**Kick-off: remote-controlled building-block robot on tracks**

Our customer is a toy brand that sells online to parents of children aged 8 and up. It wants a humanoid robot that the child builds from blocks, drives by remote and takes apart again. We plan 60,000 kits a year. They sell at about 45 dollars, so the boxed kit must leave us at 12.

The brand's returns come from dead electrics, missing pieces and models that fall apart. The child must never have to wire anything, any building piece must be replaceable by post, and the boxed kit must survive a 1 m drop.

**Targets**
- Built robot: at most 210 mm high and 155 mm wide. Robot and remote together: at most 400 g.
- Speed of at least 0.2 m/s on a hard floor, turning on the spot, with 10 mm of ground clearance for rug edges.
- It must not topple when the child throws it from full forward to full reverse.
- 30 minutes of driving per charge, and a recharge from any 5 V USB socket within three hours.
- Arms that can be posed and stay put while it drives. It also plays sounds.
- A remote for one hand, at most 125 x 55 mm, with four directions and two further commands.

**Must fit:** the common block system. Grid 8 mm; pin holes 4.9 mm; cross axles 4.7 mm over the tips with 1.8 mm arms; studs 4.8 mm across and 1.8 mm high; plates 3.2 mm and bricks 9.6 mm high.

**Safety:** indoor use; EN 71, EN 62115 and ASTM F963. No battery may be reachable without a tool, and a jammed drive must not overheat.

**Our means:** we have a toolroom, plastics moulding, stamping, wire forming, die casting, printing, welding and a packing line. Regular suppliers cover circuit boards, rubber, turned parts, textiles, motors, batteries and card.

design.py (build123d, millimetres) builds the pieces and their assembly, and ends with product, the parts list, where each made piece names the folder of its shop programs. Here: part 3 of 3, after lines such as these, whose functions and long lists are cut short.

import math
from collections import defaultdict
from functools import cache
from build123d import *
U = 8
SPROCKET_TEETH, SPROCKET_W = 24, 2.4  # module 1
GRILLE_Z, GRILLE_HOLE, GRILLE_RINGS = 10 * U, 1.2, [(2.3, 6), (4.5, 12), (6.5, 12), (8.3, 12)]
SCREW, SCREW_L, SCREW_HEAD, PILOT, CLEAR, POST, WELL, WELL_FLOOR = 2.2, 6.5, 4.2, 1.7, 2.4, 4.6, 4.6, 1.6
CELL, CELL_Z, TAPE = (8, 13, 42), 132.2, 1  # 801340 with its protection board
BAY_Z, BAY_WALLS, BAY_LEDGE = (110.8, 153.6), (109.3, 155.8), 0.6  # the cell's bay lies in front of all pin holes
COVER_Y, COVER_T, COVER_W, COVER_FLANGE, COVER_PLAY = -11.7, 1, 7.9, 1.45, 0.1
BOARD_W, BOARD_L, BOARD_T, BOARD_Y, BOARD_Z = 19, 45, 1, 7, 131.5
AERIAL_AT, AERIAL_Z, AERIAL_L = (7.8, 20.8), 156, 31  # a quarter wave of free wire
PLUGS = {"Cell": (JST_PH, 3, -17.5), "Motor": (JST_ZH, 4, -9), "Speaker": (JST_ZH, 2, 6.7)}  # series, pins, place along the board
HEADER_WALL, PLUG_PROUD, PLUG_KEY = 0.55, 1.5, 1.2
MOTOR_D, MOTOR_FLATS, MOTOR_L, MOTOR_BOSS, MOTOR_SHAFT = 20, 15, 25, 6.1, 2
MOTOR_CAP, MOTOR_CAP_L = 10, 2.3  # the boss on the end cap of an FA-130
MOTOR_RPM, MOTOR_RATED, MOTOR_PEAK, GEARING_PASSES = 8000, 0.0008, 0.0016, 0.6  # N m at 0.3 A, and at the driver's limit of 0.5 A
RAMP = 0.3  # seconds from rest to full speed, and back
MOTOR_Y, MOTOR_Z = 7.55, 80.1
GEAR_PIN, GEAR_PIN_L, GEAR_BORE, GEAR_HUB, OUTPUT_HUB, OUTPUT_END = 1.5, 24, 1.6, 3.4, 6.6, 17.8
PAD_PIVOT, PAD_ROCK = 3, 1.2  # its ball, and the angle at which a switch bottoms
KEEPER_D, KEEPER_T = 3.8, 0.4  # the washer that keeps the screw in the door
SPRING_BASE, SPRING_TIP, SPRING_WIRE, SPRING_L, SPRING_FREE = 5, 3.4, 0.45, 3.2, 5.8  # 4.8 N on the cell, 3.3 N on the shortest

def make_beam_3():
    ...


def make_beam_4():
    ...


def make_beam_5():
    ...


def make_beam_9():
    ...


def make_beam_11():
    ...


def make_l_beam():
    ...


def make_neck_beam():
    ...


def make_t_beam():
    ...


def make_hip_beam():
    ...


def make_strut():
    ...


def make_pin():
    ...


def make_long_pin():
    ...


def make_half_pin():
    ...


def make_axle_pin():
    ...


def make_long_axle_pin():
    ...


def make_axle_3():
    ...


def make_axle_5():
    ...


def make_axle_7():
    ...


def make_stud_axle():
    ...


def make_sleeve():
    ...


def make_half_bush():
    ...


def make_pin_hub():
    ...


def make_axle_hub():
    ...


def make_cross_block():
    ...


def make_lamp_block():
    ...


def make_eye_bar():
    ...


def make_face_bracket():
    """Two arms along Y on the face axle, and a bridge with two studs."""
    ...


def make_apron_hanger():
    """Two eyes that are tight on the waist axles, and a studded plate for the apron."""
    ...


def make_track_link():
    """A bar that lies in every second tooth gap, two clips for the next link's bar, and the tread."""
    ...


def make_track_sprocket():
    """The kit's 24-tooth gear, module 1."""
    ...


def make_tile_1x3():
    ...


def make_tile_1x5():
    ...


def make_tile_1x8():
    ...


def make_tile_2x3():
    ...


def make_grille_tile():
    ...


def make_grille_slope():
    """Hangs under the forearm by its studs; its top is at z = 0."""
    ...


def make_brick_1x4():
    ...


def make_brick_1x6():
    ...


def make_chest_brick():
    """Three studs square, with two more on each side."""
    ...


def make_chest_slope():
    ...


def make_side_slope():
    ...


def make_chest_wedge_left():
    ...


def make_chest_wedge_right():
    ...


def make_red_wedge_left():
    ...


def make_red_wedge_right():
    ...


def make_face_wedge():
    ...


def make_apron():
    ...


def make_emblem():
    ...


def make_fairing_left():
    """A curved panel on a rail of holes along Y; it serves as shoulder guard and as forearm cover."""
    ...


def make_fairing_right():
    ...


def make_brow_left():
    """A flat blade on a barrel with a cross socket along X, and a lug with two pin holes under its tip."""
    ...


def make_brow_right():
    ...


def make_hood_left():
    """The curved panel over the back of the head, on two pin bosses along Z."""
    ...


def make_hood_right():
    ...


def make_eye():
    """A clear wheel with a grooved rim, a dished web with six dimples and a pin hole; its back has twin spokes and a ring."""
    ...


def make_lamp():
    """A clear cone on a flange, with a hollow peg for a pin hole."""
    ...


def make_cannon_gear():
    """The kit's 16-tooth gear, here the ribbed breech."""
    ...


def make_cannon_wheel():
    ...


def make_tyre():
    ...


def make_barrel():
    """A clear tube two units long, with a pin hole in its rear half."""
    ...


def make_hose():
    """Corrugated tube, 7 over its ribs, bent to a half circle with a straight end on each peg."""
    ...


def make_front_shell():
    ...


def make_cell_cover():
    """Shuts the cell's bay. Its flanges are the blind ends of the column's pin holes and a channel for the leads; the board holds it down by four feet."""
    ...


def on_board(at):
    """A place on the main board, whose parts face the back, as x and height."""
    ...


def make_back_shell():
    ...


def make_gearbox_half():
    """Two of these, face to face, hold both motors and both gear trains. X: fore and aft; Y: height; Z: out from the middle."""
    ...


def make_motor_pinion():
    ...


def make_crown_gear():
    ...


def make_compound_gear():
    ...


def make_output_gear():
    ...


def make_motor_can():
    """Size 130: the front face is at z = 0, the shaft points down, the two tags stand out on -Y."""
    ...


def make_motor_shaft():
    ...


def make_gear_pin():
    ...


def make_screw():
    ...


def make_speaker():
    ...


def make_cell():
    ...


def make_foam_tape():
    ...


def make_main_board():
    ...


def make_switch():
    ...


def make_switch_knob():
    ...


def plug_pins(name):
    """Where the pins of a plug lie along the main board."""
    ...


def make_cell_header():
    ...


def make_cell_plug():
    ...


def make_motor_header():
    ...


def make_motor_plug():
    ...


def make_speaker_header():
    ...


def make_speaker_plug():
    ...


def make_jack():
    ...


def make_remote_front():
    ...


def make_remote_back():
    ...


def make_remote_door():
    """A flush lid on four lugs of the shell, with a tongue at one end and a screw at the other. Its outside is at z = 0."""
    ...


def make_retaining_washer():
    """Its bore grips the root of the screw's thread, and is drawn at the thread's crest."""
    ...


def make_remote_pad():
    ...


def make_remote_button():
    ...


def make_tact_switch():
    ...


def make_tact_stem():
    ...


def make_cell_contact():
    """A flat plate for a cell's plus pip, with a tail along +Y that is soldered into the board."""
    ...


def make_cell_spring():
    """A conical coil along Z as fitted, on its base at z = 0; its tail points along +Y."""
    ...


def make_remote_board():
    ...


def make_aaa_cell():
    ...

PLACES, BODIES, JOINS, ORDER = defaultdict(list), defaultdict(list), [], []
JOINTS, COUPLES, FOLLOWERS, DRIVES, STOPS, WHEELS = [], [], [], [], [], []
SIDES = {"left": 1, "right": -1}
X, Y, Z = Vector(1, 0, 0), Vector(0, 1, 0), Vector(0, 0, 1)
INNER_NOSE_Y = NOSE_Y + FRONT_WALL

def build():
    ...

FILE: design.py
def wires():
    """The leads of the motors, the loudspeaker and the cell, each with a loop of slack in the cover's channel, and the aerial."""
    tag_y, tag_z = MOTOR_Y + MOTOR_FLATS / 2 + 1.2, MOTOR_Z + MOTOR_L - 2.8
    over, floor, bend = MOTOR_Z + MOTOR_L + MOTOR_CAP_L + 0.9, COVER_Y + COVER_T, 3
    leads = []

    def lead(colour, route):
        through = [["frame", list(point), list(direction.normalized())] for point, direction in route]
        leads.append({"d": 0.8, "finish": f"{colour} plastic", "through": through})

    def loop(name, pin, x, layer):
        """Up the channel, round at its top and down into the plug; layer 0 is the outer of two loops."""
        (*_, height, _), _, _ = PLUGS[name]
        up, down, top = floor + 0.6 + 0.9 * layer, -3.2 - 0.9 * layer, BAY_Z[1] - 5
        z, mouth = BOARD_Z + plug_pins(name)[pin], BOARD_Y - height - PLUG_PROUD
        turn = [((x, up, top), Z), ((x, (up + down) / 2, top + (down - up) / 2), Y), ((x, down, top), -Z)]
        return [((x, up, over + 11), Z), *turn, ((x, down, z + mouth - down + 1), -Z), ((0, mouth, z), Y)]

    for k, (colour, way) in enumerate((("red", 1), ("black", -1))):
        tag, up = way * U / 2, floor + 0.6 + 0.9 * k
        left, right, speaker = -1.2, -2, -0.4
        lead(colour, [((tag, -tag_y, tag_z), Z), ((tag / 2 + left / 2, 3.5 - tag_y, over - 0.6), Y + Z / 2), ((left, up + 0.3, over + 3), Z), *loop("Motor", k, left, k)])
        climb = [((tag, tag_y, tag_z), Z), ((tag, tag_y, tag_z + 1.5), Z), ((tag, tag_y - 2.4, over - 2), Z / 2 - Y), ((tag, tag_y - 7, over), -Y)]
        lead(colour, [*climb, ((right, up + bend, over), -Y), ((right, up, over + bend), Z), *loop("Motor", 2 + k, right, k)])
        x = way * 1.2
        lead(colour, [((x, INNER_NOSE_Y + 2.3, GRILLE_Z + 7), Z + Y / 2), ((x, INNER_NOSE_Y + 4, tag_z), Z), ((speaker, 1 - tag_y, over), Y), ((speaker, up - bend, over), Y), ((speaker, up, over + bend), Z), *loop("Speaker", k, speaker, k)])
    for k, (colour, x, layer) in enumerate((("black", 0.5, 1), ("yellow", 1.25, 0), ("red", 2, 1))):
        lead(colour, [((k - 1, INNER_NOSE_Y + CELL[1], CELL_Z - CELL[2] / 2 + 1), Y), ((k - 0.6, floor + 2.2, over + 7), Z), *loop("Cell", k, x, layer)[1:]])
    x, z = on_board(AERIAL_AT)
    lead("white", [((x, BOARD_Y, z), -Y), ((x, BOARD_Y - 7, AERIAL_Z), -Y), ((x, BOARD_Y + 1.5 - AERIAL_L + 4, AERIAL_Z), -Y)])
    return leads


def driven(distance):
    """Both drive sprockets, turned for so much travel forward."""
    return {f"{side} track": round(math.degrees(distance / (SPROCKET_TEETH / 2))) for side in SIDES}


def copies(piece, shape):
    return [shape.moved(place) for place in PLACES[piece]]


if __name__ == "__main__":
    build()
    assembly = Compound(
        children=[
            *copies("Front shell", make_front_shell()),  # Front shell
            *copies("Back shell", make_back_shell()),  # Back shell
            *copies("Cell cover", make_cell_cover()),  # Cell cover
            *copies("Gearbox half", make_gearbox_half()),  # Gearbox half
            *copies("Motor pinion", make_motor_pinion()),  # Motor pinion
            *copies("Crown gear", make_crown_gear()),  # Crown gear
            *copies("Compound gear", make_compound_gear()),  # Compound gear
            *copies("Output gear", make_output_gear()),  # Output gear
            *copies("Main board", make_main_board()),  # Main board
            *copies("Track sprocket", make_track_sprocket()),  # Track sprocket
            *copies("Track link", make_track_link()),  # Track link
            *copies("Beam 3", make_beam_3()),  # Beam 3
            *copies("Beam 4 blue", make_beam_4()),  # Beam 4 blue
            *copies("Beam 4 grey", make_beam_4()),  # Beam 4 grey
            *copies("Beam 5 blue", make_beam_5()),  # Beam 5 blue
            *copies("Beam 5 light blue", make_beam_5()),  # Beam 5 light blue
            *copies("Beam 5 grey", make_beam_5()),  # Beam 5 grey
            *copies("Beam 9", make_beam_9()),  # Beam 9
            *copies("Beam 11", make_beam_11()),  # Beam 11
            *copies("L beam black", make_l_beam()),  # L beam black
            *copies("L beam blue", make_l_beam()),  # L beam blue
            *copies("Neck beam", make_neck_beam()),  # Neck beam
            *copies("T beam", make_t_beam()),  # T beam
            *copies("Hip beam white", make_hip_beam()),  # Hip beam white
            *copies("Hip beam blue", make_hip_beam()),  # Hip beam blue
            *copies("Strut", make_strut()),  # Strut
            *copies("Pin black", make_pin()),  # Pin black
            *copies("Pin blue", make_pin()),  # Pin blue
            *copies("Long pin", make_long_pin()),  # Long pin
            *copies("Half pin", make_half_pin()),  # Half pin
            *copies("Axle pin", make_axle_pin()),  # Axle pin
            *copies("Long axle pin black", make_long_axle_pin()),  # Long axle pin black
            *copies("Long axle pin grey", make_long_axle_pin()),  # Long axle pin grey
            *copies("Long axle pin blue", make_long_axle_pin()),  # Long axle pin blue
            *copies("Axle 3 black", make_axle_3()),  # Axle 3 black
            *copies("Axle 3 grey", make_axle_3()),  # Axle 3 grey
            *copies("Axle 3 yellow", make_axle_3()),  # Axle 3 yellow
            *copies("Axle 5", make_axle_5()),  # Axle 5
            *copies("Axle 7", make_axle_7()),  # Axle 7
            *copies("Stud axle", make_stud_axle()),  # Stud axle
            *copies("Sleeve", make_sleeve()),  # Sleeve
            *copies("Half bush", make_half_bush()),  # Half bush
            *copies("Pin hub grey", make_pin_hub()),  # Pin hub grey
            *copies("Axle hub", make_axle_hub()),  # Axle hub
            *copies("Cross block", make_cross_block()),  # Cross block
            *copies("Lamp block", make_lamp_block()),  # Lamp block
            *copies("Eye bar", make_eye_bar()),  # Eye bar
            *copies("Face bracket", make_face_bracket()),  # Face bracket
            *copies("Apron hanger", make_apron_hanger()),  # Apron hanger
            *copies("Tile 1x3", make_tile_1x3()),  # Tile 1x3
            *copies("Tile 1x5", make_tile_1x5()),  # Tile 1x5
            *copies("Tile 1x8", make_tile_1x8()),  # Tile 1x8
            *copies("Tile 2x3", make_tile_2x3()),  # Tile 2x3
            *copies("Grille tile", make_grille_tile()),  # Grille tile
            *copies("Grille slope", make_grille_slope()),  # Grille slope
            *copies("Brick 1x4", make_brick_1x4()),  # Brick 1x4
            *copies("Brick 1x6", make_brick_1x6()),  # Brick 1x6
            *copies("Chest brick", make_chest_brick()),  # Chest brick
            *copies("Chest slope blue", make_chest_slope()),  # Chest slope blue
            *copies("Chest slope light blue", make_chest_slope()),  # Chest slope light blue
            *copies("Side slope", make_side_slope()),  # Side slope
            *copies("Chest wedge left", make_chest_wedge_left()),  # Chest wedge left
            *copies("Chest wedge right", make_chest_wedge_right()),  # Chest wedge right
            *copies("Red wedge left", make_red_wedge_left()),  # Red wedge left
            *copies("Red wedge right", make_red_wedge_right()),  # Red wedge right
            *copies("Face wedge", make_face_wedge()),  # Face wedge
            *copies("Apron", make_apron()),  # Apron
            *copies("Emblem", make_emblem()),  # Emblem
            *copies("Fairing left", make_fairing_left()),  # Fairing left
            *copies("Fairing right", make_fairing_right()),  # Fairing right
            *copies("Brow left", make_brow_left()),  # Brow left
            *copies("Brow right", make_brow_right()),  # Brow right
            *copies("Hood left", make_hood_left()),  # Hood left
            *copies("Hood right", make_hood_right()),  # Hood right
            *copies("Eye", make_eye()),  # Eye
            *copies("Lamp", make_lamp()),  # Lamp
            *copies("Cannon gear", make_cannon_gear()),  # Cannon gear
            *copies("Cannon wheel", make_cannon_wheel()),  # Cannon wheel
            *copies("Tyre", make_tyre()),  # Tyre
            *copies("Barrel", make_barrel()),  # Barrel
            *copies("Remote front", make_remote_front()),  # Remote front
            *copies("Remote back", make_remote_back()),  # Remote back
            *copies("Remote door", make_remote_door()),  # Remote door
            *copies("Remote pad", make_remote_pad()),  # Remote pad
            *copies("Remote button", make_remote_button()),  # Remote button
            *copies("Remote board", make_remote_board()),  # Remote board
            *copies("Cell contact", make_cell_contact()),  # Cell contact
            *copies("Motor can", make_motor_can()),  # Motor can
            *copies("Motor shaft", make_motor_shaft()),  # Motor shaft
            *copies("Gear pin", make_gear_pin()),  # Gear pin
            *copies("Screw", make_screw()),  # Screw
            *copies("Loudspeaker", make_speaker()),  # Loudspeaker
            *copies("Foam tape", make_foam_tape()),  # Foam tape
            *copies("Cell", make_cell()),  # Cell
            *copies("Power switch", make_switch()),  # Power switch
            *copies("Power switch knob", make_switch_knob()),  # Power switch knob
            *copies("Charging jack", make_jack()),  # Charging jack
            *copies("Cell header", make_cell_header()),  # Cell header
            *copies("Cell plug", make_cell_plug()),  # Cell plug
            *copies("Motor header", make_motor_header()),  # Motor header
            *copies("Motor plug", make_motor_plug()),  # Motor plug
            *copies("Speaker header", make_speaker_header()),  # Speaker header
            *copies("Speaker plug", make_speaker_plug()),  # Speaker plug
            *copies("Hose", make_hose()),  # Hose
            *copies("Tact switch", make_tact_switch()),  # Tact switch
            *copies("Tact switch stem", make_tact_stem()),  # Tact switch stem
            *copies("Cell spring", make_cell_spring()),  # Cell spring
            *copies("Retaining washer", make_retaining_washer()),  # Retaining washer
            *copies("AAA cell", make_aaa_cell()),  # AAA cell
        ]
    )

    DARK_BLUE, LIGHT_BLUE, PIN_BLUE = "#10305f plastic", "#9fd0f2 plastic", "#1f6fd0 plastic"
    BLACK, DARK_GREY, GREY, SILVER, WHITE = "#17171b plastic", "#484c53 plastic", "#8b9097 plastic", "#d5d9de plastic", "#f3f2ec plastic"
    YELLOW, NATURAL = "#f4c818 plastic", "#ece7d8 plastic"
    CLEAR_RED = "#cc1019 plastic"
    GREEN, RUBBER, NICKEL = "#1d6b3c plastic", "black rubber", "nickel"
    ABS, POM, PC, TPE, FR4, BRASS = "ABS", "acetal (POM)", "PC", "TPE", "FR4", "brass C260"
    MADE = {
        "Front shell": ("front_shell", ABS, GREY),
        "Back shell": ("back_shell", ABS, GREY),
        "Cell cover": ("cell_cover", ABS, GREY),
        "Gearbox half": ("gearbox_half", ABS, NATURAL),
        "Motor pinion": ("motor_pinion", POM, NATURAL),
        "Crown gear": ("crown_gear", POM, NATURAL),
        "Compound gear": ("compound_gear", POM, NATURAL),
        "Output gear": ("output_gear", POM, NATURAL),
        "Main board": ("main_board", FR4, GREEN),
        "Track sprocket": ("track_sprocket", POM, GREY),
        "Track link": ("track_link", POM, BLACK),
        "Beam 3": ("beam_3", ABS, DARK_BLUE),
        "Beam 4 blue": ("beam_4", ABS, DARK_BLUE),
        "Beam 4 grey": ("beam_4", ABS, GREY),
        "Beam 5 blue": ("beam_5", ABS, DARK_BLUE),
        "Beam 5 light blue": ("beam_5", ABS, LIGHT_BLUE),
        "Beam 5 grey": ("beam_5", ABS, GREY),
        "Beam 9": ("beam_9", ABS, DARK_BLUE),
        "Beam 11": ("beam_11", ABS, DARK_GREY),
        "L beam black": ("l_beam", ABS, BLACK),
        "L beam blue": ("l_beam", ABS, DARK_BLUE),
        "Neck beam": ("neck_beam", ABS, DARK_BLUE),
        "T beam": ("t_beam", ABS, DARK_BLUE),
        "Hip beam white": ("hip_beam", ABS, WHITE),
        "Hip beam blue": ("hip_beam", ABS, DARK_BLUE),
        "Strut": ("strut", ABS, BLACK),
        "Pin black": ("pin", POM, BLACK),
        "Pin blue": ("pin", POM, PIN_BLUE),
        "Long pin": ("long_pin", POM, PIN_BLUE),
        "Half pin": ("half_pin", POM, PIN_BLUE),
        "Axle pin": ("axle_pin", POM, PIN_BLUE),
        "Long axle pin black": ("long_axle_pin", POM, BLACK),
        "Long axle pin grey": ("long_axle_pin", POM, GREY),
        "Long axle pin blue": ("long_axle_pin", POM, PIN_BLUE),
        "Axle 3 black": ("axle_3", POM, BLACK),
        "Axle 3 grey": ("axle_3", POM, GREY),
        "Axle 3 yellow": ("axle_3", POM, YELLOW),
        "Axle 5": ("axle_5", POM, GREY),
        "Axle 7": ("axle_7", POM, BLACK),
        "Stud axle": ("stud_axle", POM, YELLOW),
        "Sleeve": ("sleeve", ABS, BLACK),
        "Half bush": ("half_bush", ABS, LIGHT_BLUE),
        "Pin hub grey": ("pin_hub", POM, DARK_GREY),
        "Axle hub": ("axle_hub", ABS, BLACK),
        "Cross block": ("cross_block", ABS, BLACK),
        "Lamp block": ("lamp_block", ABS, DARK_BLUE),
        "Eye bar": ("eye_bar", ABS, DARK_BLUE),

        "Face bracket": ("face_bracket", ABS, DARK_BLUE),
        "Apron hanger": ("apron_hanger", ABS, BLACK),
        "Tile 1x3": ("tile_1x3", ABS, DARK_GREY),
        "Tile 1x5": ("tile_1x5", ABS, DARK_BLUE),
        "Tile 1x8": ("tile_1x8", ABS, LIGHT_BLUE),
        "Tile 2x3": ("tile_2x3", ABS, BLACK),
        "Grille tile": ("grille_tile", PC, CLEAR_RED),
        "Grille slope": ("grille_slope", ABS, BLACK),
        "Brick 1x4": ("brick_1x4", ABS, DARK_GREY),
        "Brick 1x6": ("brick_1x6", ABS, DARK_BLUE),
        "Chest brick": ("chest_brick", ABS, DARK_BLUE),
        "Chest slope blue": ("chest_slope", ABS, DARK_BLUE),
        "Chest slope light blue": ("chest_slope", ABS, LIGHT_BLUE),
        "Side slope": ("side_slope", ABS, DARK_BLUE),
        "Chest wedge left": ("chest_wedge_left", ABS, DARK_BLUE),
        "Chest wedge right": ("chest_wedge_right", ABS, DARK_BLUE),
        "Red wedge left": ("red_wedge_left", PC, CLEAR_RED),
        "Red wedge right": ("red_wedge_right", PC, CLEAR_RED),
        "Face wedge": ("face_wedge", PC, CLEAR_RED),
        "Apron": ("apron", ABS, DARK_BLUE),
        "Emblem": ("emblem", ABS, SILVER),
        "Fairing left": ("fairing_left", ABS, DARK_BLUE),
        "Fairing right": ("fairing_right", ABS, DARK_BLUE),
        "Brow left": ("brow_left", ABS, BLACK),
        "Brow right": ("brow_right", ABS, BLACK),
        "Hood left": ("hood_left", ABS, BLACK),
        "Hood right": ("hood_right", ABS, BLACK),
        "Eye": ("eye", PC, CLEAR_RED),
        "Lamp": ("lamp", PC, CLEAR_RED),
        "Cannon gear": ("cannon_gear", POM, BLACK),
        "Cannon wheel": ("cannon_wheel", ABS, BLACK),
        "Tyre": ("tyre", TPE, RUBBER),
        "Barrel": ("barrel", PC, CLEAR_RED),
        "Remote front": ("remote_front", ABS, BLACK),
        "Remote back": ("remote_back", ABS, BLACK),
        "Remote door": ("remote_door", ABS, BLACK),
        "Remote pad": ("remote_pad", ABS, BLACK),
        "Remote button": ("remote_button", ABS, BLACK),
        "Remote board": ("remote_board", FR4, GREEN),
        "Cell contact": ("cell_contact", BRASS, NICKEL),
    }
    MOTOR, SWITCH = f"brushed DC motor 130, 3.7 V {MOTOR_RPM} rpm 0.62 A stall, short knurled shaft, with suppression capacitor", "slide switch SS-12D10, 3 A"
    KEY_SWITCH = "tact switch 4.5 x 4.5 x 2.5, 1.6 N, with its return dome"
    pieces = {name: {"folder": folder, "material": material, "finish": finish} for name, (folder, material, finish) in MADE.items()}
    pieces |= {
        "Motor can": {"bought": MOTOR, "material": "steel", "finish": "zinc steel", "grams": 16.3},
        "Motor shaft": {"bought": MOTOR, "material": "steel", "finish": "steel", "grams": 0.7},
        "Gear pin": {"bought": f"ISO2338 {GEAR_PIN}x{GEAR_PIN_L}"},
        "Screw": {"bought": f"TAPPING {SCREW}x{SCREW_L}"},
        "Loudspeaker": {"bought": "loudspeaker 20 mm, 16 ohm 0.5 W", "material": "steel", "finish": "zinc steel", "grams": 2.5},
        "Foam tape": {"bought": f"foam tape {TAPE} mm, sticky on one side", "material": "foam", "finish": WHITE, "grams": 0.1},
        "Cell": {"bought": "lithium polymer cell 801340, 3.7 V 400 mAh 10 C, with protection circuit and thermistor 10k, three leads", "finish": "aluminium", "grams": 9},
        "Power switch": {"bought": SWITCH, "finish": "nickel", "grams": 1.2},
        "Power switch knob": {"bought": SWITCH, "finish": BLACK, "grams": 0.1},
        "Charging jack": {"bought": "upright DC jack 2.5 x 0.7", "finish": BLACK, "grams": 0.5},
        "Cell header": {"bought": "JST PH header B3B-PH-K, 2 A", "material": "PA6", "finish": NATURAL, "grams": 0.1},
        "Cell plug": {"bought": "JST PH plug PHR-3, 2 A", "material": "PA6", "finish": NATURAL, "grams": 0.1},
        "Motor header": {"bought": "JST ZH header B4B-ZR, 1 A", "material": "PA6", "finish": NATURAL, "grams": 0.1},
        "Motor plug": {"bought": "JST ZH plug ZHR-4, 1 A", "material": "PA6", "finish": NATURAL, "grams": 0.1},
        "Speaker header": {"bought": "JST ZH header B2B-ZR, 1 A", "material": "PA6", "finish": NATURAL, "grams": 0.1},
        "Speaker plug": {"bought": "JST ZH plug ZHR-2, 1 A", "material": "PA6", "finish": NATURAL, "grams": 0.1},
        "Hose": {"bought": "corrugated tube 7 mm, cut to 61", "material": "PP", "finish": BLACK, "grams": 0.9},
        "Tact switch": {"bought": KEY_SWITCH, "finish": "nickel", "grams": 0.1},
        "Tact switch stem": {"bought": KEY_SWITCH, "finish": BLACK, "grams": 0.01},
        "Cell spring": {"bought": f"conical AAA battery spring with solder tail, nickel-plated wire {SPRING_WIRE}, free length {SPRING_FREE}", "material": "spring steel", "finish": NICKEL, "grams": 0.1},
        "Retaining washer": {"bought": f"screw retaining washer 1.8 x {KEEPER_D} x {KEEPER_T}", "material": "PA6", "finish": NATURAL, "grams": 0.01},
        "AAA cell": {"bought": "CELL AAA"},
    }

    # Supply. VBAT, 3.7 V, 1.3 A at most: protected 4 A cell -> 2 A cell plug -> power switch -> motor driver U3 and loudspeaker.
    # Cell plug: pin 1 minus (black), pin 2 thermistor (yellow), pin 3 plus (red).
    # 3.0 V, 30 mA: regulator on VBAT -> radio controller and lamp.
    # Charging, 5 V 0.2 A: jack -> blocking diode -> charger U4 (4.2 V, cuts off from 6.6 V in, reads the cell's thermistor) -> cell plug. The jack is dead without its lead.
    # Left motor: bridge A of U3, pins 1 and 2 of the motor plug. Right motor: bridge B, pins 3 and 4. Loudspeaker: transistor Q1, speaker plug.
    # U3 is off with open inputs and holds each motor to 0.5 A (1.5 W at stall); the controller cuts a motor that draws over 0.35 A for 2 s.
    # The controller ramps each track by PWM, over RAMP from rest to 0.24 m/s and twice that in reversing: 0.08 g, where 0.3 g tips the robot.
    # There are no brakes, encoders, sensors or stop button; the power switch cuts both drives, and a lost signal ramps them down.
    # Remote: two AAA cells, 3 V 20 mA, through two springs and two contacts to its board.
    product = {
        "name": "Remote-controlled building-block robot on tracks",
        "yearly": 60000,
        "pieces": pieces,
        "bodies": {"frame": BODIES["frame"], **BODIES},
        "joins": JOINS,
        "joints": JOINTS,
        "stops": STOPS,
        "couples": COUPLES,
        "followers": FOLLOWERS,
        "drives": DRIVES,
        "rolls": {"along": [0, -1, 0], "wheels": WHEELS, "driven_by": WHEELS[0][0]},  # the idlers roll on the tracks, which lie on the floor
        "cables": wires(),
        "order": ORDER,
        "beside": ["Remote back-1"],
        "show": [
            {"move": {"pad.tilt": PAD_ROCK}, "seconds": 0.2},
            {"move": driven(120), "seconds": 5 * RAMP},
            {"move": {"pad.tilt": 0, "left elbow": 25, "right shoulder": 45, "apron": -45}, "seconds": 1.1},
            {"move": {"left shoulder": 45, "left elbow": 0, "right shoulder": 0, "right elbow": 25, "apron": 0}, "seconds": 1.1},
            {"move": {"left shoulder": 0, "right elbow": 0, "pad.tilt": -PAD_ROCK}, "seconds": 0.8},
            {"move": driven(0), "seconds": 5 * RAMP},
            {"move": {"pad.tilt": 0}, "seconds": 0.2},
        ],
        "spec": {"grams": 350, "volts": 3.7, "watts": 2, "run_hours": 0.5},
    }
